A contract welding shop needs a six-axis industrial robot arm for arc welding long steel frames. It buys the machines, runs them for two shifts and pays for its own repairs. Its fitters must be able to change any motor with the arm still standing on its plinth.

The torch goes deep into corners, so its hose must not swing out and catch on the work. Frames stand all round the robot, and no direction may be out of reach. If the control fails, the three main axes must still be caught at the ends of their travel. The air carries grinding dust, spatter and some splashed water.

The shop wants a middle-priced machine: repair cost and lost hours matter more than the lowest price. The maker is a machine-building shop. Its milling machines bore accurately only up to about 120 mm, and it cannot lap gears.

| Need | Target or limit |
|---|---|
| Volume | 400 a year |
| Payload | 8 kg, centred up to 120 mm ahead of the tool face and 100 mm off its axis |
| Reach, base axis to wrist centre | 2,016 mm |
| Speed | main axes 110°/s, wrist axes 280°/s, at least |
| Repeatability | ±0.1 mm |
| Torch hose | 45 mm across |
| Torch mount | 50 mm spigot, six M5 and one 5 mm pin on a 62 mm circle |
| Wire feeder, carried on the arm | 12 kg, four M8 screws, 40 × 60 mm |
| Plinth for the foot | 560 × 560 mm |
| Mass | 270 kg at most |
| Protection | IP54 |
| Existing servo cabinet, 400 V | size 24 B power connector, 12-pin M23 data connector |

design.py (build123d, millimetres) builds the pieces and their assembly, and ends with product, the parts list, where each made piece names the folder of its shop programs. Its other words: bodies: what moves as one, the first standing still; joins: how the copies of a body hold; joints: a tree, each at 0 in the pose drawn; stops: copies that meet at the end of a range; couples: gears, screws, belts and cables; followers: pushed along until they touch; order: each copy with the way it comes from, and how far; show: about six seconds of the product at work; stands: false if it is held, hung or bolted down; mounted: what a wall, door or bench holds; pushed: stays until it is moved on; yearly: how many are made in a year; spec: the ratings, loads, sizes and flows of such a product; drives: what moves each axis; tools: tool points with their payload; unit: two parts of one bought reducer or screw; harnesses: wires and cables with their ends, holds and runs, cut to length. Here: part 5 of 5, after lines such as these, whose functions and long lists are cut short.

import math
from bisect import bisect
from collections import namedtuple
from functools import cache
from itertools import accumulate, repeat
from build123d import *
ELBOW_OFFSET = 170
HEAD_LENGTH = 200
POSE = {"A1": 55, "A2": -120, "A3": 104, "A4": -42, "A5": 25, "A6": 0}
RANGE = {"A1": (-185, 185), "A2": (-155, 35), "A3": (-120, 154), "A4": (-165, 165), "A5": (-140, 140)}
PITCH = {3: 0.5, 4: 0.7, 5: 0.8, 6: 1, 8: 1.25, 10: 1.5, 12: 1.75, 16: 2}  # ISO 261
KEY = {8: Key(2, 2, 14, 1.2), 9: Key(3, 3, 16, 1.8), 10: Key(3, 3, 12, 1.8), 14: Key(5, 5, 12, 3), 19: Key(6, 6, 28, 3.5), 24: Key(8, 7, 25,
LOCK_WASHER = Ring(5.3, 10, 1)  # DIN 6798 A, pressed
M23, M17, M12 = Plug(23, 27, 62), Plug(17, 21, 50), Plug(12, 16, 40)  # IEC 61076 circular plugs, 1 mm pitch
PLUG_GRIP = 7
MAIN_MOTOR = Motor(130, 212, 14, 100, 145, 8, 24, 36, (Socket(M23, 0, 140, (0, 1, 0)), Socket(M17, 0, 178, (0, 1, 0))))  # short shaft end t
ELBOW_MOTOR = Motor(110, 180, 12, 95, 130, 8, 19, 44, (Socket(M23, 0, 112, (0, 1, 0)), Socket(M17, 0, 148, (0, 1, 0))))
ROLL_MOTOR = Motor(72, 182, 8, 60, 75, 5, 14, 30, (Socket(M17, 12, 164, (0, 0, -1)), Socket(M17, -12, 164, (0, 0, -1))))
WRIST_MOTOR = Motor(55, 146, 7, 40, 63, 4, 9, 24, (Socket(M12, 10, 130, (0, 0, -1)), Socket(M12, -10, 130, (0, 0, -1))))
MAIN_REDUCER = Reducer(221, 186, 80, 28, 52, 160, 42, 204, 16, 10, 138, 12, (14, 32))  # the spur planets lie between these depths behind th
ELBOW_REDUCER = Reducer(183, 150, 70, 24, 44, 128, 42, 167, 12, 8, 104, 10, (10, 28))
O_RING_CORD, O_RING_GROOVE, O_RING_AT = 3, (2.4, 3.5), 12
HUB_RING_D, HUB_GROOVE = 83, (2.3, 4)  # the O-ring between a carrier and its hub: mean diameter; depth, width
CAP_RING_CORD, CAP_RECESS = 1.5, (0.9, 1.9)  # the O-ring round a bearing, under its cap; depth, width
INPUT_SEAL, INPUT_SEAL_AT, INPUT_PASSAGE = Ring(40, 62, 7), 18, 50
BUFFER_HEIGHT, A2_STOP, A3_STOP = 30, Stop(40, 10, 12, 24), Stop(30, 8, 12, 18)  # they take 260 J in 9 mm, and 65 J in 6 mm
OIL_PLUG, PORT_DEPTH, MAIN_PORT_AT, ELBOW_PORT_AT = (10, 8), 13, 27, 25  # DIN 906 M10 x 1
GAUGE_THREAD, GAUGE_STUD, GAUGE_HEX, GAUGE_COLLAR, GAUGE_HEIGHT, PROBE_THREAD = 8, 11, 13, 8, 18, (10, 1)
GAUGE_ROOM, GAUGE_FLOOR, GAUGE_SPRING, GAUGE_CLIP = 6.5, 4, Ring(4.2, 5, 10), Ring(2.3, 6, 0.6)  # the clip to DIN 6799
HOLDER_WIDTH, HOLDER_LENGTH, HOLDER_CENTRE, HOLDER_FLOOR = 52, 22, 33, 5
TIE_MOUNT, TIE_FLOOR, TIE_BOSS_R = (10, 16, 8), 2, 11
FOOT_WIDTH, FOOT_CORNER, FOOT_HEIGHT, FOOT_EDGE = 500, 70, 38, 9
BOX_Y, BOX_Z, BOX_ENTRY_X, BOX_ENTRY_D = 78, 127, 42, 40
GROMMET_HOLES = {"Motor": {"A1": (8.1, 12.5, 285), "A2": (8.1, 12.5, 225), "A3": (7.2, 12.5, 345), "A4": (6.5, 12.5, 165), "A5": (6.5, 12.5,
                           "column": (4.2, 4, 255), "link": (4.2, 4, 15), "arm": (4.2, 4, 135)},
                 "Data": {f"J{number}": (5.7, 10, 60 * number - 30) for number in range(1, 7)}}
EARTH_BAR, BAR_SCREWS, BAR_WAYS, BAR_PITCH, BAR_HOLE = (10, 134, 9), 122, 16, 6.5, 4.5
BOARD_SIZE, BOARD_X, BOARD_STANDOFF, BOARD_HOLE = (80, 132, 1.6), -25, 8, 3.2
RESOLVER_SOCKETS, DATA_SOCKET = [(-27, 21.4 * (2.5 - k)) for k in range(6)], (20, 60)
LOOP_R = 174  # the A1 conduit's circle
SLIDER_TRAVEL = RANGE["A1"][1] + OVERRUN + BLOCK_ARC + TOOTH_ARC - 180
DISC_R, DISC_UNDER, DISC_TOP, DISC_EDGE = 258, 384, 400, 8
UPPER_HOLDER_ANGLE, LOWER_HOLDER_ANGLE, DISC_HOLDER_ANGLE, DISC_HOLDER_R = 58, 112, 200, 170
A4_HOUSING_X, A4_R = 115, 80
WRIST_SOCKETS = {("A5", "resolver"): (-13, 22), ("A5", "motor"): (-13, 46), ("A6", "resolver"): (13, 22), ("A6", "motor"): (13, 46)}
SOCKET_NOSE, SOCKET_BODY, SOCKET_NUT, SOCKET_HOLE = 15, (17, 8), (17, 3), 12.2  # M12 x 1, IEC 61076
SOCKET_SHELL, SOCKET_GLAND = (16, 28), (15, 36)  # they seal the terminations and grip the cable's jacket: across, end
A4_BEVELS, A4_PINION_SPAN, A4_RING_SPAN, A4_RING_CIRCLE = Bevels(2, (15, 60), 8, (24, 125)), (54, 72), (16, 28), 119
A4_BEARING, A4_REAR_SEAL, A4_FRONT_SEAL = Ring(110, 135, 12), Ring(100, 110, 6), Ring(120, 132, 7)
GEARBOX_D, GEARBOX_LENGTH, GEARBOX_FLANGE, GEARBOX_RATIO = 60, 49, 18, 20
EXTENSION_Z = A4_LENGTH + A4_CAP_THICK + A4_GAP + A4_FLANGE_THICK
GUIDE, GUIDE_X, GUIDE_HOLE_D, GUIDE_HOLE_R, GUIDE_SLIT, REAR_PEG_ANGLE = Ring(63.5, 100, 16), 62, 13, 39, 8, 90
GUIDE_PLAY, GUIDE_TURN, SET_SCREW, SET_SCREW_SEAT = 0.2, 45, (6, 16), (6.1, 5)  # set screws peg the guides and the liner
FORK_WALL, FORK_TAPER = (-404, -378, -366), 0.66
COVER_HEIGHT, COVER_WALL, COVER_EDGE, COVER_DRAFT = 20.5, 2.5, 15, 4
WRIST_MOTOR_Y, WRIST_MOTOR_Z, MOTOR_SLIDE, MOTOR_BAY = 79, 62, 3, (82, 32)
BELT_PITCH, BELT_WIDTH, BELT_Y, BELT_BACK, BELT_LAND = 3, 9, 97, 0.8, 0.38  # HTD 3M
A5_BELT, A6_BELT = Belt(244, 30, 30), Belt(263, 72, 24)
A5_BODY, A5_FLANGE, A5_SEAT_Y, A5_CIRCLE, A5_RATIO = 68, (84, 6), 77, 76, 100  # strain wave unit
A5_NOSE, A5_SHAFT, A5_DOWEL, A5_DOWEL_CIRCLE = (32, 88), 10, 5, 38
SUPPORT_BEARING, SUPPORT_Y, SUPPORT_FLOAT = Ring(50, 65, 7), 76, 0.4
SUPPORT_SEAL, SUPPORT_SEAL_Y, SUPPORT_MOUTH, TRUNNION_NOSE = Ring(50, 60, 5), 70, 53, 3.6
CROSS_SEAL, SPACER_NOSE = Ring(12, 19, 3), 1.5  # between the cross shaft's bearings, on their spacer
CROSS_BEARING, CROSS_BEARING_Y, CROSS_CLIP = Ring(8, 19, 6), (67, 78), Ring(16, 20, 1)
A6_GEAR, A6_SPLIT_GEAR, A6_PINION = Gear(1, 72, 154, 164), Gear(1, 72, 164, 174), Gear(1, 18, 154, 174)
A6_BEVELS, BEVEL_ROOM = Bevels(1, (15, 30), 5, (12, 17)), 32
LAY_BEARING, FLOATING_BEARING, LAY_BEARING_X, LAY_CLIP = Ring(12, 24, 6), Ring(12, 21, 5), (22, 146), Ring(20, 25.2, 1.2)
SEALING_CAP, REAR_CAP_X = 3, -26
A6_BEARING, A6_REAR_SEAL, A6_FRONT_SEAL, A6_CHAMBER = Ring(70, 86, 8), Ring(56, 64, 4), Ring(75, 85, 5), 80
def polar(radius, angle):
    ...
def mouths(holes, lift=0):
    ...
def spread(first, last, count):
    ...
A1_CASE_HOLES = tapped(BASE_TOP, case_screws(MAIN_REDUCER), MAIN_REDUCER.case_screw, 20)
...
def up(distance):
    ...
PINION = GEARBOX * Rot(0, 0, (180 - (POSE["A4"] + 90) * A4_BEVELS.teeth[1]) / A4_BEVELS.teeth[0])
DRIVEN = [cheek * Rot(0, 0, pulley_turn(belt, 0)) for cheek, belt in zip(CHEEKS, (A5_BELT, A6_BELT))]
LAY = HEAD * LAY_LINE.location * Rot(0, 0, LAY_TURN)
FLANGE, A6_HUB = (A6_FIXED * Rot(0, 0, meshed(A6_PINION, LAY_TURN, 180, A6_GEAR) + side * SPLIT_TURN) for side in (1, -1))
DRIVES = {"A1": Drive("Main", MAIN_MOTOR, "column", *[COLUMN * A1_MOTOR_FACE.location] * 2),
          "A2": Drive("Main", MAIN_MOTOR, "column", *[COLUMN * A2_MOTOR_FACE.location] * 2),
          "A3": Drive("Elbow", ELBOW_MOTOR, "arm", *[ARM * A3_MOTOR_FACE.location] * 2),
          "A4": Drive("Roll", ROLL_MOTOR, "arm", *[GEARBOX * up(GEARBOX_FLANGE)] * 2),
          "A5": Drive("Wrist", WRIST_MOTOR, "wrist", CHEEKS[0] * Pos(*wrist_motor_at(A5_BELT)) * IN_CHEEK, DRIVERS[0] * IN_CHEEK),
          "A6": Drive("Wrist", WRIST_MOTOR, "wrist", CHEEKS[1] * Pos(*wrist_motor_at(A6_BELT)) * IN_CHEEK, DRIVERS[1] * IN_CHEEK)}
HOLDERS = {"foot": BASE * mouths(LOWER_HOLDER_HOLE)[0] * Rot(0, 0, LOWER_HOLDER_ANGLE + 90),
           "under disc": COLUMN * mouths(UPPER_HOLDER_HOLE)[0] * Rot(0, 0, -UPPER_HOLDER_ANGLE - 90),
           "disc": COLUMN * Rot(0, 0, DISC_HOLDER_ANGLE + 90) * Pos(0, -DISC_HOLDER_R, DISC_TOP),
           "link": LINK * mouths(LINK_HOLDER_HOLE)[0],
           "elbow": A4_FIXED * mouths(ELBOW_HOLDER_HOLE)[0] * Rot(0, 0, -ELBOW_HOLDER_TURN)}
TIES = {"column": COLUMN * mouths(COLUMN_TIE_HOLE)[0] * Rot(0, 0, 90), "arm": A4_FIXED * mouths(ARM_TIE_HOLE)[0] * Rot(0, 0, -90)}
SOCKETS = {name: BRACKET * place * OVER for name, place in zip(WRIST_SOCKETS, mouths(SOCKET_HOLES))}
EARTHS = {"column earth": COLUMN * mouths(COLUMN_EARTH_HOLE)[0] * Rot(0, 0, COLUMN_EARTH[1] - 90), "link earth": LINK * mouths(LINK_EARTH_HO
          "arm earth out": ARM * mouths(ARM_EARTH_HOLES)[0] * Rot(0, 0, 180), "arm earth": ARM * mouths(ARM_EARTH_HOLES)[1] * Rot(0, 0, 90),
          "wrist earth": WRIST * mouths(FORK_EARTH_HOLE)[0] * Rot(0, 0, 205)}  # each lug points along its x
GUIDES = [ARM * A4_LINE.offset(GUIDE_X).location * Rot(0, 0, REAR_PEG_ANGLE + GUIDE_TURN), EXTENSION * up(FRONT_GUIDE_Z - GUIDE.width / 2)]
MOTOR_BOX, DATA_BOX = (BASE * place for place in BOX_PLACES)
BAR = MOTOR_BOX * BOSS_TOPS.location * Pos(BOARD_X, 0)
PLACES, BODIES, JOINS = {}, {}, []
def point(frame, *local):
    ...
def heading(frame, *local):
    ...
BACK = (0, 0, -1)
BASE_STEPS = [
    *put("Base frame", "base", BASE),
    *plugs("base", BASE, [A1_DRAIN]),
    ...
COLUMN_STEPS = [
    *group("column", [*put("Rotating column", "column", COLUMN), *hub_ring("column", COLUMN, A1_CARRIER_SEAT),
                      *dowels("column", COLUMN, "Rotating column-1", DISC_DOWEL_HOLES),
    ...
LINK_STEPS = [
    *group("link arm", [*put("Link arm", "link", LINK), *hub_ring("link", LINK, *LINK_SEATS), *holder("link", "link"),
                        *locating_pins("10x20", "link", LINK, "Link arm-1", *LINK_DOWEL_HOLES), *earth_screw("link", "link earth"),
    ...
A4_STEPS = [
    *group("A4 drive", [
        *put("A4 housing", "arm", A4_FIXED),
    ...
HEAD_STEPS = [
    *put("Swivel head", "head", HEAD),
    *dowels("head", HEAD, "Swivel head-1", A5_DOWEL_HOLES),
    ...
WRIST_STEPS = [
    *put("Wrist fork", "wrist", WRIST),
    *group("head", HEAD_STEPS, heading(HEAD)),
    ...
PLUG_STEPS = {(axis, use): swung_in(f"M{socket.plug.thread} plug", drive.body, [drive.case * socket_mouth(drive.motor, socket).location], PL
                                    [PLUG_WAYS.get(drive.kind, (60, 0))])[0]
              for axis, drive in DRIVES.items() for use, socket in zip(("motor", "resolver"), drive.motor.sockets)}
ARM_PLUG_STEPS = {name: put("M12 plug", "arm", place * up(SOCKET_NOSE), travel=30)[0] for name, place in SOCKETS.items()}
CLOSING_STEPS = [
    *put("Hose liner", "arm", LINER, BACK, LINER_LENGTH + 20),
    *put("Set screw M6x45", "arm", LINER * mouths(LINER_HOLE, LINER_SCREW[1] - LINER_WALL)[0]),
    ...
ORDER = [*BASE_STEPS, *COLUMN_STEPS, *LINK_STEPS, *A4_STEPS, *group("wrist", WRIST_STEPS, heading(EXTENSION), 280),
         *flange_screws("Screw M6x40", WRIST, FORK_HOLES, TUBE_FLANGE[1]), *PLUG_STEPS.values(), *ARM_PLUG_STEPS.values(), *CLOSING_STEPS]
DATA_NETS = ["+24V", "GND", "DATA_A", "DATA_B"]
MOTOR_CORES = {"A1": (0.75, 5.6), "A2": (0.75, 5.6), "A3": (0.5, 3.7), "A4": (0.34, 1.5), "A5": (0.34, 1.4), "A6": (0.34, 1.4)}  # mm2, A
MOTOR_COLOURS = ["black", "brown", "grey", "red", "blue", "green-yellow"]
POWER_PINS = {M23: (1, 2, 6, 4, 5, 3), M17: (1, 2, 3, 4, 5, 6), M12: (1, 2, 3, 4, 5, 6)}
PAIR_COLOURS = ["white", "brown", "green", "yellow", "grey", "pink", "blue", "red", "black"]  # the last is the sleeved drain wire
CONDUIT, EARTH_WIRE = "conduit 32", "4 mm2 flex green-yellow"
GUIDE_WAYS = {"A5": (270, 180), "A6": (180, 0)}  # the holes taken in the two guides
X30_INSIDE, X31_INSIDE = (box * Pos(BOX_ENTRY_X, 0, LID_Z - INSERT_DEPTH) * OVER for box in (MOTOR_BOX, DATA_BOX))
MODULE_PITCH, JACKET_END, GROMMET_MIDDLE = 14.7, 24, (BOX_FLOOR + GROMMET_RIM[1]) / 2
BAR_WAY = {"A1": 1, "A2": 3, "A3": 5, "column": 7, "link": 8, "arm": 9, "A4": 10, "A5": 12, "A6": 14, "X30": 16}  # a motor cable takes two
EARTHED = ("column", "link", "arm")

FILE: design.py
LOOP_LOW, LOOP_HIGH, LOOP_BEND = FOOT_HEIGHT + HOLDER_CENTRE, DISC_UNDER - HOLDER_CENTRE, -18


def resolver_nets(number):
    return ["EXC_P", "EXC_N", f"SIN{number}_P", f"SIN{number}_N", f"COS{number}_P", f"COS{number}_N", f"TEMP{number}", "GND", "SCREEN"]


def motor_cores(axis):
    """Net, colour and current of each."""
    nets = [name + axis[1] for name in ("U", "V", "W", "BRAKE", "BRAKE_0V_", "PE")]
    return list(zip(nets, MOTOR_COLOURS, [*[MOTOR_CORES[axis][1]] * 3, 0.8, 0.8, 0]))


def led(frame, *points):
    return [point(frame, *local) for local in points]


def round_a1(frame, *places):
    """Points given as (radius, angle, height)."""
    return [point(frame, *polar(radius, angle), height) for radius, angle, height in places]


def hold(frame, at, along, **by):
    return {**by, "at": point(frame, *at), "along": heading(frame, *along)}


def circular_end(plug, use, on, drawn, back):
    poles = {"motor": ("6", "power 6"), "resolver": ("9", "12")}[use][plug is M12]
    return {"on": on, "drawn": drawn, "by": f"M{plug.thread} {poles}", "at": point(back), "out": heading(back), "keyed": "coded insert and axis label"}


def plug_end(axis, use):
    kind, motor, _, case, _ = DRIVES[axis]
    socket, copy = motor.sockets[use == "resolver"], [name for name in DRIVES if DRIVES[name].kind == kind].index(axis) + 1
    back = case * socket_mouth(motor, socket).location * up(socket.plug.length - PLUG_GRIP)
    return circular_end(socket.plug, use, f"{kind} motor sockets-{copy}", PLUG_STEPS[axis, use]["put"][0], back)


def earth_end(name):
    lug = EARTHS[name]
    return {"on": f"Earth screw-{list(EARTHS).index(name) + 1}", "by": "ring M5", "at": point(lug, 0, 0, LOCK_WASHER.width), "out": heading(lug, 1, 0, 0), "row": heading(lug)}


def grommet_hole(box, name):
    return (MOTOR_BOX if box == "Motor" else DATA_BOX) * Pos(BOX_ENTRY_X, 0) * Pos(*polar(*GROMMET_HOLES[box][name][1:]))


def module_end(number):
    back = X30_INSIDE * Pos(0, ((len(DRIVES) + 1) / 2 - number) * MODULE_PITCH)
    return {"on": "Motor lid-1", "drawn": "Motor connector-1", "by": "heavy-duty 6", "at": point(back), "out": heading(back), "amps": 16, "fitted_in_place": True,
            "keyed": "axis label and place in the frame"}


def bar_end(name):
    middle = BAR_WAY[name] + (name in DRIVES) / 2 - (BAR_WAYS + 1) / 2
    return {"on": "Earth bar-1", "by": "ferrule", "at": point(BAR, EARTH_BAR[0] / 2, middle * BAR_PITCH, EARTH_BAR[2] / 2), "out": heading(BAR, 1, 0, 0),
            "row": heading(BAR, 0, 1, 0), "pitch": BAR_PITCH}


def axis_cables(axis, motor_from, resolver_from):
    """Where a jacket ends, its cores go by their nets."""
    pins = POWER_PINS[DRIVES[axis].motor.sockets[0].plug]
    return [{"kind": f"6x{MOTOR_CORES[axis][0]} screened robot cable 600 V", "from": motor_from, "to": axis + " motor",
             "cores": [[net, net if motor_from == axis + " jacket" else str(pin), str(pin), colour, amps] for pin, (net, colour, amps) in zip(pins, motor_cores(axis))]},
            {"kind": "4x2x0.14 screened robot cable", "from": resolver_from, "to": axis + " resolver",
             "cores": [[net, str(pin), str(pin), PAIR_COLOURS[pin - 1], 0.05] for pin, net in enumerate(resolver_nets(axis[1]), 1)]}]


def box_wires(axis):
    """A motor cable's cores beyond its jacket: five to its module of the connector, earth and screen to the bar."""
    goals = [*[f"{axis} module.{pin}" for pin in range(1, 6)], f"{axis} bar.1", f"{axis} bar.2"]
    cores = [*motor_cores(axis), ("SCREEN" + axis[1], "green", 0)]
    return [[net, f"{axis} jacket.{net}", goal, f"{MOTOR_CORES[axis][0]} mm2 600 V {colour}", amps] for (net, colour, amps), goal in zip(cores, goals)]


def a1_loop():
    """The conduit lies on the foot, turns up in a half circle, and comes back under the disc."""
    bend, strand = (LOOP_HIGH - LOOP_LOW) / 2, spread(LOWER_HOLDER_ANGLE, LOOP_BEND, 6)[1:-1]
    turn = [(LOOP_R, LOOP_BEND - math.degrees(out / LOOP_R), LOOP_LOW + bend + rise) for out, rise in (polar(bend, a) for a in spread(-90, 90, 7))]
    return round_a1(BASE, *[(LOOP_R, a, LOOP_LOW) for a in strand], *turn, *[(LOOP_R, a, LOOP_HIGH) for a in strand[::-1]])


def wrist_harness(axis):
    """The cables that A4 twists: a set of its own for each wrist motor, plugged at both ends, and drawn in while the liner is out."""
    side, (rear, front) = 1 if axis == "A5" else -1, GUIDE_WAYS[axis]
    frame, x = WRIST * Rot(90 - 90 * side, 0, 0), wrist_motor_at(A5_BELT if side > 0 else A6_BELT)[0] + 40
    first, last = side * GUIDE_TURN, front + POSE["A4"]
    helix = [(*polar(GUIDE_HOLE_R, angle), z) for angle, z in zip(spread(first, last, 6), spread(GUIDE_X - A4_HOUSING_X, EXTENSION_Z + FRONT_GUIDE_Z, 6))][1:-1]
    ends, wires, runs = {}, [], [{"via": ["rear guide", 605, *led(A4_FIXED, *helix), "front guide"], "cover": "braid"}]
    for use, rise, lengths in (("motor", -10, (255, 255)), ("resolver", 10, (240, 265))):
        copy, back, z = list(SOCKETS).index((axis, use)) + 1, SOCKETS[axis, use] * up(SOCKET_NOSE + M12.length - PLUG_GRIP), WRIST_MOTOR_Z + rise
        ends[f"{axis} {use}"] = plug_end(axis, use)
        ends["arm " + use] = circular_end(M12, use, f"M12 socket-{copy}", ARM_PLUG_STEPS[axis, use]["put"][0], back)
        runs += [["arm " + use, lengths[0], *led(ARM, (-36, 72 - rise / 2, ELBOW_OFFSET + 20 * side), (0, 29, ELBOW_OFFSET + 26 * side)), "rear guide"],
                 ["front guide", lengths[1], *led(frame, (FORK_WALL[2], -GUIDE_HOLE_R, 0), (x - 30, -50, 2), (x + 8, -52, z - 30), (x + 4, -30, z)), f"{axis} {use}"]]
    if axis == "A6":
        ends.update({name: earth_end(name) for name in ("arm earth out", "wrist earth")})
        runs += [["arm earth out", 200, *led(ARM, (-22, 66, ELBOW_OFFSET), (10, 33, ELBOW_OFFSET - 20)), "rear guide"],
                 ["front guide", 132, *led(WRIST, (FORK_WALL[2], GUIDE_HOLE_R + 2, 8), (FORK_WALL[2] + 30, 56, 11)), "wrist earth"]]
        wires.append(["PE", "arm earth out.1", "wrist earth.1", EARTH_WIRE])
    holds = {name + " guide": hold(GUIDES[k], (*polar(GUIDE_HOLE_R, way), GUIDE.width / 2), (0, 0, 1), by=f"Harness guide-{k + 1}")
             for k, (name, way) in enumerate((("rear", rear), ("front", front)))}
    return {"name": axis, "after": "M12 plug-8", "ends": ends, "holds": holds, "runs": runs, "wires": wires, "cables": axis_cables(axis, "arm motor", "arm resolver")}


ROBOT_HARNESS = {
    "name": "Robot",
    "after": "M12 plug-8",  # finished on the bench, and drawn in from the elbow with the base's small ends first
    "ends": {
        **{axis + " module": module_end(number) for number, axis in enumerate(DRIVES, 1)},
        **{axis + " jacket": hold(grommet_hole("Motor", axis), (0, 0, JACKET_END), (0, 0, 1), by="strip") for axis in DRIVES},
        **{name + " bar": bar_end(name) for name in GROMMET_HOLES["Motor"]},
        **{link + " earth": earth_end(link + " earth") for link in EARTHED},
        **{f"J{number}": {"board": "Resolver board-1", "ref": f"J{number}", "keyed": "axis label and length"} for number in range(1, 7)},
        **{f"{axis} {use}": plug_end(axis, use) for axis, use in PLUG_STEPS if (axis, use) not in SOCKETS},
        **{f"{axis} {use}": circular_end(M12, use, "Socket bracket-1", f"M12 socket-{copy}", place * up(-SOCKET_GLAND[1]) * OVER)
           for copy, ((axis, use), place) in enumerate(SOCKETS.items(), 1)},
    },
    "holds": {
        **{name: hold(frame, (0, 0, HOLDER_CENTRE), (1, 0, 0), by=f"Conduit holder-{copy}") for copy, (name, frame) in enumerate(HOLDERS.items(), 1)},
        **{name + " tie": hold(frame, (0, 0, TIE_MOUNT[2] + 7), (1, 0, 0), tie=f"Tie mount-{copy}") for copy, (name, frame) in enumerate(TIES.items(), 1)},
        **{name + " entry": hold(grommet_hole(box, name), (0, 0, GROMMET_MIDDLE), BACK, by=box + " grommet-1")
           for box, holes in GROMMET_HOLES.items() for name in holes},
        "motor fan": hold(BASE * Rot(0, 0, 171), (LOOP_R - 7, 0, 94), (-0.1, -0.85, -0.52)),
        "data fan": hold(BASE * Rot(0, 0, 152), (LOOP_R + 2, 0, 112), (0, -0.9, -0.44)),
        "column split": hold(COLUMN * Rot(0, 0, 118), (LOOP_R, 0, DISC_TOP), (0, 0.92, 0.39)),
        "arm split": hold(ARM, (124, 20, 54), (0.17, 0.98, 0)),
    },
    "runs": [
        *[[axis + " jacket", 125, *led(MOTOR_BOX, (BOX_ENTRY_X - 28, (k - 2.5) * 22, 62)), axis + " module"] for k, axis in enumerate(DRIVES)],
        *[[axis + " entry", JACKET_END - GROMMET_MIDDLE, axis + " jacket", length, axis + " bar"] for axis, length in zip(DRIVES, (85, 65, 85, 55, 80, 75))],
        *[[link + " entry", length, link + " bar"] for link, length in zip(EARTHED, (66, 72, 72))],
        *[[name + " entry", length, "motor fan"] for name, length in zip(GROMMET_HOLES["Motor"], (109, 120, 99, 115, 97, 105, 110, 105, 110))],
        {"via": ["motor fan", 190, *round_a1(BASE, (LOOP_R, 145, 74)), "foot"], "cover": "braid"},
        *[[f"J{number}", 175, *led(DATA_BOX, ((BOARD_X + x + BOX_ENTRY_X) / 2, y / 2, 78)), f"J{number} entry", length, "data fan"]
          for number, ((x, y), length) in enumerate(zip(RESOLVER_SOCKETS, (105, 100, 95, 90, 100, 105)), 1)],
        {"via": ["data fan", 135, "foot"], "cover": "braid"},
        {"via": ["foot", 1260, *a1_loop(), "under disc", 197, "column split", 250, "disc",
                 700, *led(COLUMN, (-90, -160, 438), (30, -215, 465), (160, -230, 540), (232, -205, 660)), "link",
                 1005, *led(LINK, (340, 0, 85), (560, 0, 66), (640, 0, 88)), *led(ARM, (14, -205, 42), (70, -190, 82), (140, -135, 70)), "elbow"], "cover": CONDUIT},
        ["column split", 250, *led(COLUMN, (-150, 112, 470), (-140, 98, 535)), "A1 motor"],
        ["column split", 295, *led(COLUMN, (-156, 112, 480), (-135, 96, 570)), "A1 resolver"],
        {"via": ["column split", 330, *led(COLUMN, (-140, 135, 450), (-120, 150, 505), (-50, 142, 508)), "column tie"], "cover": "braid"},
        ["column tie", 190, *led(COLUMN, (100, 135, 545)), "A2 motor"],
        ["column tie", 215, *led(COLUMN, (105, 155, 545)), "A2 resolver"],
        ["disc", 205, *round_a1(COLUMN, (198, 182, 420), (217, 192, 406)), "column earth"],
        ["link", 195, *led(LINK, (58, 22, 72), (22, 52, 36)), "link earth"],
        {"via": ["elbow", 99, "arm split"], "cover": "braid"},
        ["arm split", 138, *led(ARM, (128, 100, 70)), "A3 motor"],
        ["arm split", 183, *led(ARM, (125, 125, 64)), "A3 resolver"],
        ["arm split", 330, *led(ARM, (165, 92, 64), (225, 66, 62), (254, 6, 6)), "A4 motor"],
        ["arm split", 320, *led(ARM, (165, 98, 58), (225, 76, 54), (254, 24, 0)), "A4 resolver"],
        ["arm split", 168, *led(ARM, (118, 72, 76), (70, 88, 118)), "arm earth"],
        {"via": ["arm split", 138, *led(ARM, (160, 62, 66)), "arm tie"], "cover": "braid"},
        *[["arm tie", length, f"{axis} {use}"] for (axis, use), length in zip(WRIST_SOCKETS, (105, 115, 85, 97))],
    ],
    "wires": [*[["PE", f"{link} bar.1", f"{link} earth.1", EARTH_WIRE] for link in EARTHED], *[wire for axis in DRIVES for wire in box_wires(axis)]],
    "cables": [cable for number, axis in enumerate(DRIVES, 1) for cable in axis_cables(axis, axis + " jacket", f"J{number}")],
}
EARTH_HARNESS = {
    "name": "Earth",
    "after": "M12 plug-8",
    "ends": {"X30": {"on": "Motor connector-1", "by": "ferrule", "at": point(X30_INSIDE, 0, -3.4 * MODULE_PITCH, 0), "out": heading(X30_INSIDE)}, "bar": bar_end("X30")},
    "runs": [["X30", 150, *led(MOTOR_BOX, (52, 64, 40)), "bar"]],
    "wires": [["PE", "X30.1", "bar.1", EARTH_WIRE]],
}
DATA_HARNESS = {
    "name": "Data",
    "after": "M12 plug-8",
    "ends": {"X31": {"on": "Data lid-1", "drawn": "Data connector-1", "by": "M23 12", "at": point(X31_INSIDE), "out": heading(X31_INSIDE)},
             "J7": {"board": "Resolver board-1", "ref": "J7"}},
    "runs": [{"via": ["X31", 180, *led(DATA_BOX, (50, 40, 70), (10, 66, 60), (-28, 60, 55)), "J7"], "cover": "twisted"}],
    "wires": [[net, f"X31.{pin}", f"J7.{pin}", f"0.25 mm2 {PAIR_COLOURS[pin - 1]}", 0.5] for pin, net in enumerate(DATA_NETS, 1)],
}
HARNESSES = [ROBOT_HARNESS, wrist_harness("A5"), wrist_harness("A6"), DATA_HARNESS, EARTH_HARNESS]


# ================================================================ product
ORANGE, BLACK = "#ee7d12 paint", "#1b1c1e paint"
CAST = "aluminium A356"  # the foundry solution treats and ages the links to T6, before they are machined
TEMPERED = "alloy steel 42CrMo4"  # bought quenched and tempered
CASE_HARDENED = "case-hardening steel 16MnCr5"
POLYURETHANE = "TPU"  # 60 Shore D
MAIN_RATIO = 161
MADE = {"Base frame": ("ductile iron", ORANGE), "Left drum shell": ("steel DC01", BLACK), "Right drum shell": ("steel DC01", BLACK),
        "Trailing stop": ("steel C45", "zinc steel"), "Junction box": (CAST, BLACK), "Motor lid": ("aluminium 5052-H32", BLACK),
        "Data lid": ("aluminium 5052-H32", BLACK), "Lid gasket": ("foam", "black rubber"), "Resolver board": ("FR4", "green plastic"),
        "Rotating column": (CAST, ORANGE), "Stop block": ("steel C45", "zinc steel"), "Gauge cartridge": ("free-cutting steel 11SMnPb30", "zinc steel"),
        "Link arm": (CAST, ORANGE), "Arm housing": (CAST, ORANGE), "A4 housing": (CAST, BLACK), "A4 hollow shaft": ("steel C45", "steel"),
        "A4 bearing cap": ("steel C45", ORANGE), "A4 output flange": ("steel C45", ORANGE), "Arm extension": (CAST, ORANGE),
        "Harness guide": ("acetal (POM)", "black plastic"), "Hose liner": ("acetal (POM)", "black plastic"), "Wrist fork": (CAST, ORANGE),
        "Belt cover": ("ABS", "#202226 plastic"), "Tensioning plate": ("mild steel S235", "zinc steel"), "Swivel head": (CAST, ORANGE),
        "Trunnion": ("steel C45", "blackened steel"), "Cross shaft": (TEMPERED, "steel"), "Cross shaft spacer": (CASE_HARDENED, "ground steel"),
        "Pinion shaft": (CASE_HARDENED, "steel"), "Pinion shaft sleeve": ("mild steel S235", "steel"), "A6 gear": (CASE_HARDENED, "steel"),
        "Tool flange": (TEMPERED, "blackened steel"), "A6 bearing cap": ("aluminium 6061-T6", "black anodised aluminium"),
        "Cover gasket": ("foam", "black rubber"), "A1 buffer": (POLYURETHANE, "black plastic"), "Gauge pin": ("stainless steel 303", "steel"),
        "Gauge spring": ("spring steel", "steel"), "Gauge post": ("steel C45", "blackened steel"), "Socket bracket": ("aluminium 6063-T6", "aluminium"),
        "Ring gear shim": ("steel DC01", "ground steel"), "Gearbox shim": ("steel DC01", "ground steel"), "A6 split gear": (CASE_HARDENED, "steel"),
        "A6 backing ring": (TEMPERED, "steel")}
TAPPED = {"Base frame": [A1_CASE_HOLES, EARTH_BOLT_HOLE, BOX_HOLES, LOWER_HOLDER_HOLE, *RIM_HOLES, A1_DRAIN[0]],
          "Junction box": [LID_HOLES, BOARD_HOLES, BAR_HOLES], "Motor lid": [X30_HOLES], "Data lid": [X31_HOLES],
          "Rotating column": [A1_MOTOR_HOLES, A2_CASE_HOLES, A2_MOTOR_HOLES, STOP_HOLES, UPPER_HOLDER_HOLE, DISC_HOLDER_HOLE, A1_GAUGE_HOLE, A2_GAUGE_HOLE,
                              EYE_HOLES, COLUMN_EARTH_HOLE, COLUMN_TIE_HOLE, A1_FILLER[0], A2_FILLER[0], A2_DRAIN[0]],
          "Link arm": [LINK_HOLDER_HOLE, LINK_EARTH_HOLE, *A2_BUFFER_HOLES, *A3_BUFFER_HOLES],
          "Arm housing": [A3_CASE_HOLES, A3_MOTOR_HOLES, TIE_HOLES, PAD_HOLES, A3_GAUGE_HOLE, *REAR_GUIDE_HOLES, BRACKET_HOLES, ARM_EARTH_HOLES, A3_PORTS[0][0], A3_PORTS[1][0]],
          "A4 housing": [GEARBOX_HOLES, A4_CAP_HOLE, ELBOW_HOLDER_HOLE, ARM_TIE_HOLE, A4_PORTS[0][0], A4_PORTS[1][0]], "A4 hollow shaft": [A4_SHAFT_HOLES], "A4 output flange": [A4_FLANGE_HOLES],
          "Arm extension": [A4_GAUGE_HOLE, FRONT_GUIDE_HOLE], "Wrist fork": [A5_CASE_HOLES, *COVER_HOLES, FORK_HOLES, A5_GAUGE_HOLE, FORK_EARTH_HOLE],
          "Tensioning plate": [TENSION_HOLES], "Swivel head": [TRUNNION_HOLES, A6_CAP_HOLES, A6_GAUGE[0], *[threaded for threaded, _ in HEAD_PORTS]],
          "Cross shaft": [CROSS_END_HOLE], "Pinion shaft": [LAY_END_HOLE], "A6 gear": [A6_GEAR_HOLES], "Tool flange": [TOOL_HOLES]}


def thread(frame, d, start, end, male=True, pitch=0):
    return {"male": male, "d": d, "pitch": pitch or PITCH[d], "from": point(frame, 0, 0, start), "to": point(frame, 0, 0, end)}


def threads(*patterns):
    return [thread(place, holes.d, 0, -holes.depth, False, holes.pitch) for holes in patterns for place in mouths(holes)]


def bought(name, material, finish, grams, threaded=(), **more):
    return {"bought": name, "material": material, "finish": finish, "grams": grams, **({"threads": list(threaded)} if threaded else {}), **more}


def motor_pieces(kind, motor, rating, grams, finish):
    name = f"AC servo motor {motor.square} mm, 400 V, {rating}, with 24 V spring brake, resolver and thermistor"
    sockets = [thread(socket_mouth(motor, socket).location, socket.plug.thread, 0, -PLUG_GRIP - 1, pitch=1) for socket in motor.sockets]
    parts = {"case": ("aluminium", finish, 0.22), "stator": ("electrical steel", "copper", 0.42), "brake": ("steel", "blackened steel", 0.1),
             "resolver": ("steel", "steel", 0.03), "sockets": ("zinc", BLACK, 0.02, sockets), "rotor": ("steel", "steel", 0.21, threads(shaft_hole(motor)))}
    return {f"{kind} motor {part}": bought(name, material, look, round(share * grams), *rest) for part, (material, look, share, *rest) in parts.items()}


def reducer_pieces(kind, reducer, torque, grams, gears):
    name = f"two-stage cycloidal reducer with main bearings and output seal, {MAIN_RATIO} to 1, {torque} N m"
    return {f"{kind} reducer case": bought(name, "alloy steel", ORANGE, round(0.42 * grams)),
            f"{kind} reducer carrier": bought(name, "alloy steel", "steel", round(0.58 * grams), threads(carrier_holes(reducer))),
            **{INPUTS[axis].piece: bought(name, "alloy steel", "ground steel", weight) for axis, weight in gears.items()},
            f"{kind} O-ring": {"bought": f"ORING {reducer.pilot - 2 * O_RING_CORD}x{O_RING_CORD}"}}


def bearing_pieces(name, kind, size, grams):
    title = f"{kind} {size.bore} x {size.outside} x {size.width}"
    return {f"{name} {ring} ring": bought(title, "bearing steel", "ground steel", round(share * grams)) for ring, share in (("outer", 0.74), ("inner", 0.26))}


def seal_piece(seal, grams, form="A"):
    return bought(f"rotary shaft seal {seal.bore} x {seal.outside} x {seal.width}, type {form}, fkm", "rubber FKM", "black rubber", grams)


def pulley_piece(teeth, bore, grams):
    return bought(f"timing pulley HTD 3M, {teeth} teeth, {BELT_WIDTH} mm belt, bore {bore}, keyway", "aluminium 6061", "aluminium", grams)


def bevel_piece(pair, which, grams, threaded=()):
    return bought(f"bevel gear module {pair.module}, {pair.teeth[which]} teeth, case-hardened, lapped with its mate", CASE_HARDENED, "ground steel", grams, threaded)


def belt_piece(belt):
    return bought(f"timing belt round-tooth 3 mm, {BELT_WIDTH} wide, endless, {belt.teeth * BELT_PITCH} long, {belt.teeth} teeth", "rubber", "black rubber", 15, flexible=True)


def standoff_piece(d, height, grams):
    return bought(f"brass spacer bolt M{d}, {height:g} long, stud {2 * d}", "brass", "brass", grams,
                  [thread(Pos(), d, 0, -2 * d), thread(Pos(), d, height, height - 2 * d, False)])


def buffer_piece(stop, grams):
    return bought(f"polyurethane stop buffer {stop.buffer} x {BUFFER_HEIGHT}, 60 Shore D, one stud M{stop.thread}", POLYURETHANE, "black rubber", grams, [thread(Pos(), stop.thread, 0, -stop.stud)])


GEARBOX_NAME = (f"planetary gearbox {GEARBOX_D} mm, {GEARBOX_RATIO} to 1, 20 N m, 32 N m peak, backlash 3 arcmin, sealed, "
                f"with a case-hardened, lapped bevel pinion of {A4_BEVELS.teeth[0]} teeth cut on its shaft")
STRAIN_WAVE_NAME = f"strain wave reducer, unit 20 with crossed roller bearing and an input shaft on two ball bearings, {A5_RATIO} to 1, 34 N m mean, 57 N m peak"
PIECES = {
    **{name: {"folder": name.lower().replace(" ", "_"), "material": material, "finish": finish, "threads": threads(*TAPPED.get(name, []))} for name, (material, finish) in MADE.items()},
    **motor_pieces("Main", MAIN_MOTOR, "2.3 kW, 7.3 N m, 5.6 A", 12500, "aluminium"),
    **motor_pieces("Elbow", ELBOW_MOTOR, "1.5 kW, 4.7 N m, 3.7 A", 7000, BLACK),
    **motor_pieces("Roll", ROLL_MOTOR, "0.5 kW, 0.85 N m, 1.5 A", 3000, BLACK),

    **motor_pieces("Wrist", WRIST_MOTOR, "0.38 kW, 0.6 N m, 1.4 A", 1700, BLACK),
    **reducer_pieces("Main", MAIN_REDUCER, 1225, 13900, {"A1": 270, "A2": 600}),
    **reducer_pieces("Elbow", ELBOW_REDUCER, 600, 8900, {"A3": 560}),
    **{"Diamond pin " + size: bought(f"diamond locating pin {size}, press-fit shank, hardened and ground", "alloy steel", "ground steel", grams)
       for size, grams in (("6x16", 2.8), ("8x16", 4.7), ("10x20", 9.1))},
    "Gearbox case": bought(GEARBOX_NAME, "aluminium", BLACK, 560),
    "Gearbox output": bought(GEARBOX_NAME, "alloy steel", "steel", 430),
    "Gearbox sun": bought(GEARBOX_NAME, "alloy steel", "steel", 90),
    "Strain wave case": bought(STRAIN_WAVE_NAME, "alloy steel", "grey steel", 330),
    "Strain wave output": bought(STRAIN_WAVE_NAME, "alloy steel", "steel", 220, threads(A5_THREADS)),
    "Wave generator": bought(STRAIN_WAVE_NAME, "alloy steel", "steel", 100, threads(CROSS_END_HOLE)),
    **{f"{name} bearing {ring} ring": bought(STRAIN_WAVE_NAME, "bearing steel", "ground steel", grams)
       for name, weights in (("Nose", (8, 3)), ("Tail", (2, 0.7))) for ring, grams in zip(("outer", "inner"), weights)},
    "A5 motor pulley": pulley_piece(A5_BELT.driver, WRIST_MOTOR.shaft, 23),
    "A5 driven pulley": pulley_piece(A5_BELT.driven, A5_SHAFT, 20),
    "A6 small pulley": pulley_piece(A6_BELT.driver, WRIST_MOTOR.shaft, 15),
    "A6 large pulley": pulley_piece(A6_BELT.driven, CROSS_BEARING.bore, 100),
    "A5 belt": belt_piece(A5_BELT),
    "A6 belt": belt_piece(A6_BELT),
    "A4 ring gear": bevel_piece(A4_BEVELS, 1, 350, threads(A4_RING_HOLES)),
    "A6 bevel pinion": bevel_piece(A6_BEVELS, 0, 8),
    "A6 bevel gear": bevel_piece(A6_BEVELS, 1, 22),
    **bearing_pieces("A4 bearing", "crossed roller bearing", A4_BEARING, 400),
    **bearing_pieces("A6 bearing", "crossed roller bearing", A6_BEARING, 110),
    **bearing_pieces("Support bearing", "thin section bearing, sealed on both sides, 61810-2RS,", SUPPORT_BEARING, 52),
    **{f"{name} {ring} ring": {"bought": f"BEARING {size}"} for name, size in (("Pinion bearing", 6901), ("Floating bearing", 6801), ("Cross shaft bearing", 698)) for ring in ("outer", "inner")},
    "Hub O-ring": {"bought": f"ORING {HUB_RING_D - O_RING_CORD}x{O_RING_CORD}"},
    "A4 flange O-ring": {"bought": f"ORING {A4_BEARING.bore - 2 * CAP_RING_CORD:g}x{CAP_RING_CORD}"},
    "Gearbox O-ring": {"bought": f"ORING {GEARBOX_D - 2 * O_RING_CORD}x{O_RING_CORD}"},
    **{f"{axis} cap O-ring": {"bought": f"ORING {ring.outside}x{CAP_RING_CORD}"} for axis, ring in (("A4", A4_BEARING), ("A6", A6_BEARING))},
    "Bonded seal": bought("bonded seal M6, 6.7 x 11 x 1, nitrile, 400 bar", "zinc steel", "zinc steel", 0.34),
    **{f"Shim ring {ring.bore}": bought(f"shim ring {ring.bore} x {ring.outside} x {ring.width}, steel, DIN 988", "steel", "steel", 0.45) for ring in (CROSS_SHIM, LAY_SHIM)},
    "E-clip": {"bought": f"DIN6799 {GAUGE_CLIP.bore}"},
    "Gauge cap": bought("threaded protective cap M10 x 1", "HDPE", "black plastic", 0.7, [thread(Pos(), PROBE_THREAD[0], GAUGE_COLLAR, GAUGE_HEIGHT + 1, False, PROBE_THREAD[1])]),
    **{f"{box} grommet": bought(f"slit multi-hole sealing grommet for a {BOX_ENTRY_D} mm hole, {len(holes)} cables, IP65", "rubber EPDM", "black rubber", 15) for box, holes in GROMMET_HOLES.items()},
    "Lid spacer": bought("spacer sleeve 4.3 x 7 x 2", "aluminium", "aluminium", 0.13),
    "Input shaft seal": seal_piece(INPUT_SEAL, 27),
    "A4 rear seal": seal_piece(A4_REAR_SEAL, 20),
    "A4 front seal": seal_piece(A4_FRONT_SEAL, 38),
    "A6 rear seal": seal_piece(A6_REAR_SEAL, 6),
    "A6 front seal": seal_piece(A6_FRONT_SEAL, 12),
    "Support seal": seal_piece(SUPPORT_SEAL, 8, "AS"),
    "Cross shaft seal": seal_piece(CROSS_SEAL, 1),
    "Sealing cap": bought(f"sealing end cap {BEVEL_ROOM} x {SEALING_CAP}, rubber-coated steel", "steel", "black rubber", 6),
    "Circlip 19": bought("bore circlip JV 19 x 1, inverted lugs, groove 20 x 1.1", "spring steel", "blackened steel", 0.8, flexible=True),
    "Circlip 24": bought("bore circlip JV 24 x 1.2, inverted lugs, groove 25.2 x 1.3", "spring steel", "blackened steel", 1.4, flexible=True),
    "Spring pin": bought("slotted spring pin ISO 8752 2 x 10, heavy duty, 2.82 kN", "spring steel", "blackened steel", 0.15, flexible=True),
    "A2 buffer": buffer_piece(A2_STOP, 70),
    "A3 buffer": buffer_piece(A3_STOP, 40),
    "Motor connector": bought("heavy-duty connector size 24 B, bulkhead, frame with six modules of 6 poles and earth, 500 V 16 A", "aluminium", "grey paint", 320),
    "Data connector": bought("circular connector M23, 12 pins, square flange, 160 V 7 A", "zinc", "nickel", 55),
    **{f"M{plug.thread} plug": bought(f"circular cable plug M{plug.thread}, keyed, screened", "zinc", BLACK, grams, [thread(Pos(), plug.thread, -PLUG_GRIP, 0, False, 1)])
       for plug, grams in ((M23, 110), (M17, 55), (M12, 25))},
    "Conduit holder": bought("conduit holder NW 32 with hinged cap", "PA6", "black plastic", 28),
    "Tie mount": bought("cable tie mount, saddle for a screw M4", "PA6", "black plastic", 1),
    "Oil plug": bought("screw plug DIN906 M10x1, taper thread, steel, hexagon socket 5", "mild steel S235", "zinc steel", 4, [thread(Pos(), OIL_PLUG[0], 0, -OIL_PLUG[1], pitch=1)]),
    "M12 socket": bought("circular cable socket M12 for bulkhead mounting, with sealed backshell and cable gland, IP67, coded insert, screened", "zinc", "nickel", 38, [thread(Pos(), M12.thread, 0, SOCKET_NOSE, pitch=1)]),
    "Socket nut": bought("panel nut M12 x 1, 17 across flats", "brass", "nickel", 3.5, [thread(Pos(), M12.thread, 0, SOCKET_NUT[1], False, 1)]),
    "Clinch nut": {"bought": "CLINCH M5"},
    **{f"Key for shaft {d}": bought(f"parallel key DIN6885 A {key.width} x {key.height} x {key.length}, steel C45", "steel C45", "steel", round(math.prod(key[:3]) / 135, 1)) for d, key in KEY.items()},
    "Earth screw": {"bought": "ISO4762 M5x8"},
    "Earth bolt": {"bought": "ISO4762 M8x12"},
    "Earth bar": bought(f"brass earth terminal bar, {BAR_WAYS} screw terminals to 6 mm2", "brass", "brass", 85),
    "Lock washer": bought("serrated lock washer DIN 6798 A M5", "spring steel", "zinc steel", 0.3),
    "Large washer M4": bought("large washer ISO 7093 M4", "steel", "zinc steel", 0.8),
    "Board standoff": standoff_piece(3, BOARD_STANDOFF, 1.8),
    "Cover standoff": standoff_piece(4, COVER_HEIGHT - COVER_WALL, 7),
    # Cap screws are class 12.9; all screws go in with threadlocker, and the oil plugs with sealant
    **{name: {"bought": name.replace(kind, standard)} for kind, standard in (("Screw", "ISO4762"), ("Button screw", "ISO7380"), ("Set screw", "ISO4026"), ("Dowel", "ISO2338"), ("Washer", "ISO7089"))
       for name in PLACES if name.startswith(kind)},
}
for name in PIECES:
    if name.startswith("Button screw"):
        PIECES[name]["finish"] = "zinc steel"
PIECES["Gauge cartridge"]["threads"] = [thread(Pos(), GAUGE_THREAD, GAUGE_RELIEF[1], -GAUGE_STUD)]


def hinge(name, on, moves, frame, axis=(0, 0, 1)):
    limits = {"range": [limit - POSE[name] for limit in RANGE[name]]} if name in RANGE else {}
    return {"name": name, "type": "hinge", "on": on, "moves": moves, "at": point(frame), "axis": heading(frame, *axis), **limits}


def drive(axis, copy, rated, peak, speed, **more):
    return {"joint": axis, "by": [f"{DRIVES[axis].kind} motor {part}-{copy}" for part in ("stator", "rotor")], "rated": rated, "peak": peak, "speed": speed, "brake": True, **more}


product = {
    "name": "Six-axis hollow-wrist arc-welding robot, 8 kg, 2,016 mm",
    "yearly": 400,
    "pieces": PIECES,
    "bodies": BODIES,
    "joins": [*JOINS, *[[f"Cover gasket-{copy}", "Wrist fork-1", "glue"] for copy in (1, 2)]],  # the foam is self-adhesive
    "joints": [
        hinge("A1", "base", "column", COLUMN), hinge("A2", "column", "link", SHOULDER, (0, 1, 0)), hinge("A3", "link", "arm", ARM, (0, 1, 0)),
        hinge("A4", "arm", "wrist", A4_FIXED * up(A4_BEARING_Z)), hinge("A5", "wrist", "head", HEAD, (0, 1, 0)), hinge("A6", "head", "flange", FLANGE * up(A6_GEAR.end)),
        {**hinge("trailing stop", "base", "trailing stop", BASE * up(CHANNEL_FLOOR)), "range": [-SLIDER_TRAVEL, SLIDER_TRAVEL]},
        *[hinge(axis + " rotor", servo_drive.body, axis + " rotor", servo_drive.rotor) for axis, servo_drive in DRIVES.items()],
        hinge("A4 pinion", "arm", "A4 pinion", PINION * up(-GEARBOX_LENGTH)), hinge("A5 input", "wrist", "A5 input", DRIVEN[0] * up(A5_SEAT_Y)),
        hinge("A6 pinion", "head", "A6 pinion", LAY * up(LAY_BEARING_X[0])), hinge("A6 input", "head", "A6 input", DRIVEN[1] * up(SUPPORT_Y)),
    ],
    # The trailing stop runs in its channel about A1.
    "followers": [{"joint": "trailing stop", "between": ["Trailing stop-1", "Stop block-1"], "pushed": True}],
    "stops": [{"joint": "trailing stop", "at": side * SLIDER_TRAVEL, "between": ["Trailing stop-1", f"A1 buffer-{copy}"]} for copy, side in enumerate((1, -1), 1)],
    "couples": [
        {"follows": "A1 rotor", "drive": "A1", "ratio": MAIN_RATIO - 1, "between": ["A1 input gear-1", "Main reducer carrier-1"], "unit": True},
        {"follows": "A2 rotor", "drive": "A2", "ratio": MAIN_RATIO, "between": ["Main input gear-1", "Main reducer carrier-2"], "unit": True},
        {"follows": "A3 rotor", "drive": "A3", "ratio": -MAIN_RATIO, "between": ["Elbow input gear-1", "Elbow reducer carrier-1"], "unit": True},
        {"follows": "A4 pinion", "drive": "A4", "ratio": -A4_BEVELS.teeth[1] / A4_BEVELS.teeth[0], "between": ["Gearbox output-1", "A4 ring gear-1"]},
        {"follows": "A4 rotor", "drive": "A4 pinion", "ratio": GEARBOX_RATIO, "between": ["Gearbox sun-1", "Gearbox output-1"], "unit": True},
        {"follows": "A5 input", "drive": "A5", "ratio": A5_RATIO, "between": ["Wave generator-1", "Strain wave output-1"], "unit": True},
        {"follows": "A5 rotor", "drive": "A5 input", "between": ["A5 motor pulley-1", "A5 driven pulley-1"], "belt": "A5 belt-1"},
        {"follows": "A6 pinion", "drive": "A6", "ratio": -A6_GEAR.teeth / A6_PINION.teeth, "between": ["Pinion shaft-1", "A6 gear-1"]},
        {"follows": "A6 input", "drive": "A6 pinion", "ratio": -A6_BEVELS.teeth[1] / A6_BEVELS.teeth[0], "between": ["A6 bevel pinion-1", "A6 bevel gear-1"]},
        # The large pulley turns with the head too, so tilting A5 also turns this belt and rotor, three to one
        {"follows": "A6 rotor", "drive": "A6 input", "between": ["A6 small pulley-1", "A6 large pulley-1"], "belt": "A6 belt-1"},
    ],
    # A1 and A2 are rated by their motors at 80% efficiency, A3 and A5 by their reducers, A4 and A6 by their gears; the amplifiers limit each motor's current to its axis's peak.
    "drives": [drive("A1", 1, 940, 2400, 127), drive("A2", 2, 940, 2400, 130), drive("A3", 1, 600, 1500, 125),
               drive("A4", 1, 50, 90, 315), drive("A5", 1, 34, 57, 320), drive("A6", 2, 10, 18, 680, **{"with": "A5"})],
    "tools": [{"on": "Tool flange-1", "at": point(FLANGE, 0, 0, HEAD_LENGTH), "payload_kg": 8}],
    "harnesses": HARNESSES,
    "order": ORDER,
    "show": [
        {"move": {"A1": -35, "A2": 62, "A3": -22, "A4": 42, "A5": 35, "A6": 90}, "seconds": 1.2},
        {"move": {"A1": 15, "A2": 62, "A3": -22, "A4": 70, "A5": 40, "A6": -90}, "seconds": 1.8, "steady": True},
        {"move": {"A1": 55, "A2": 30, "A3": 12, "A4": 130, "A5": -105, "A6": 270}, "seconds": 1.6},
        {"move": {"A1": 0, "A2": 0, "A3": 0, "A4": 0, "A5": 0, "A6": 0}, "seconds": 1.4},
    ],
    "stands": False,
    "mounted": ["Base frame-1"],
    "spec": {"grams": 245000, "ip": 54},
}
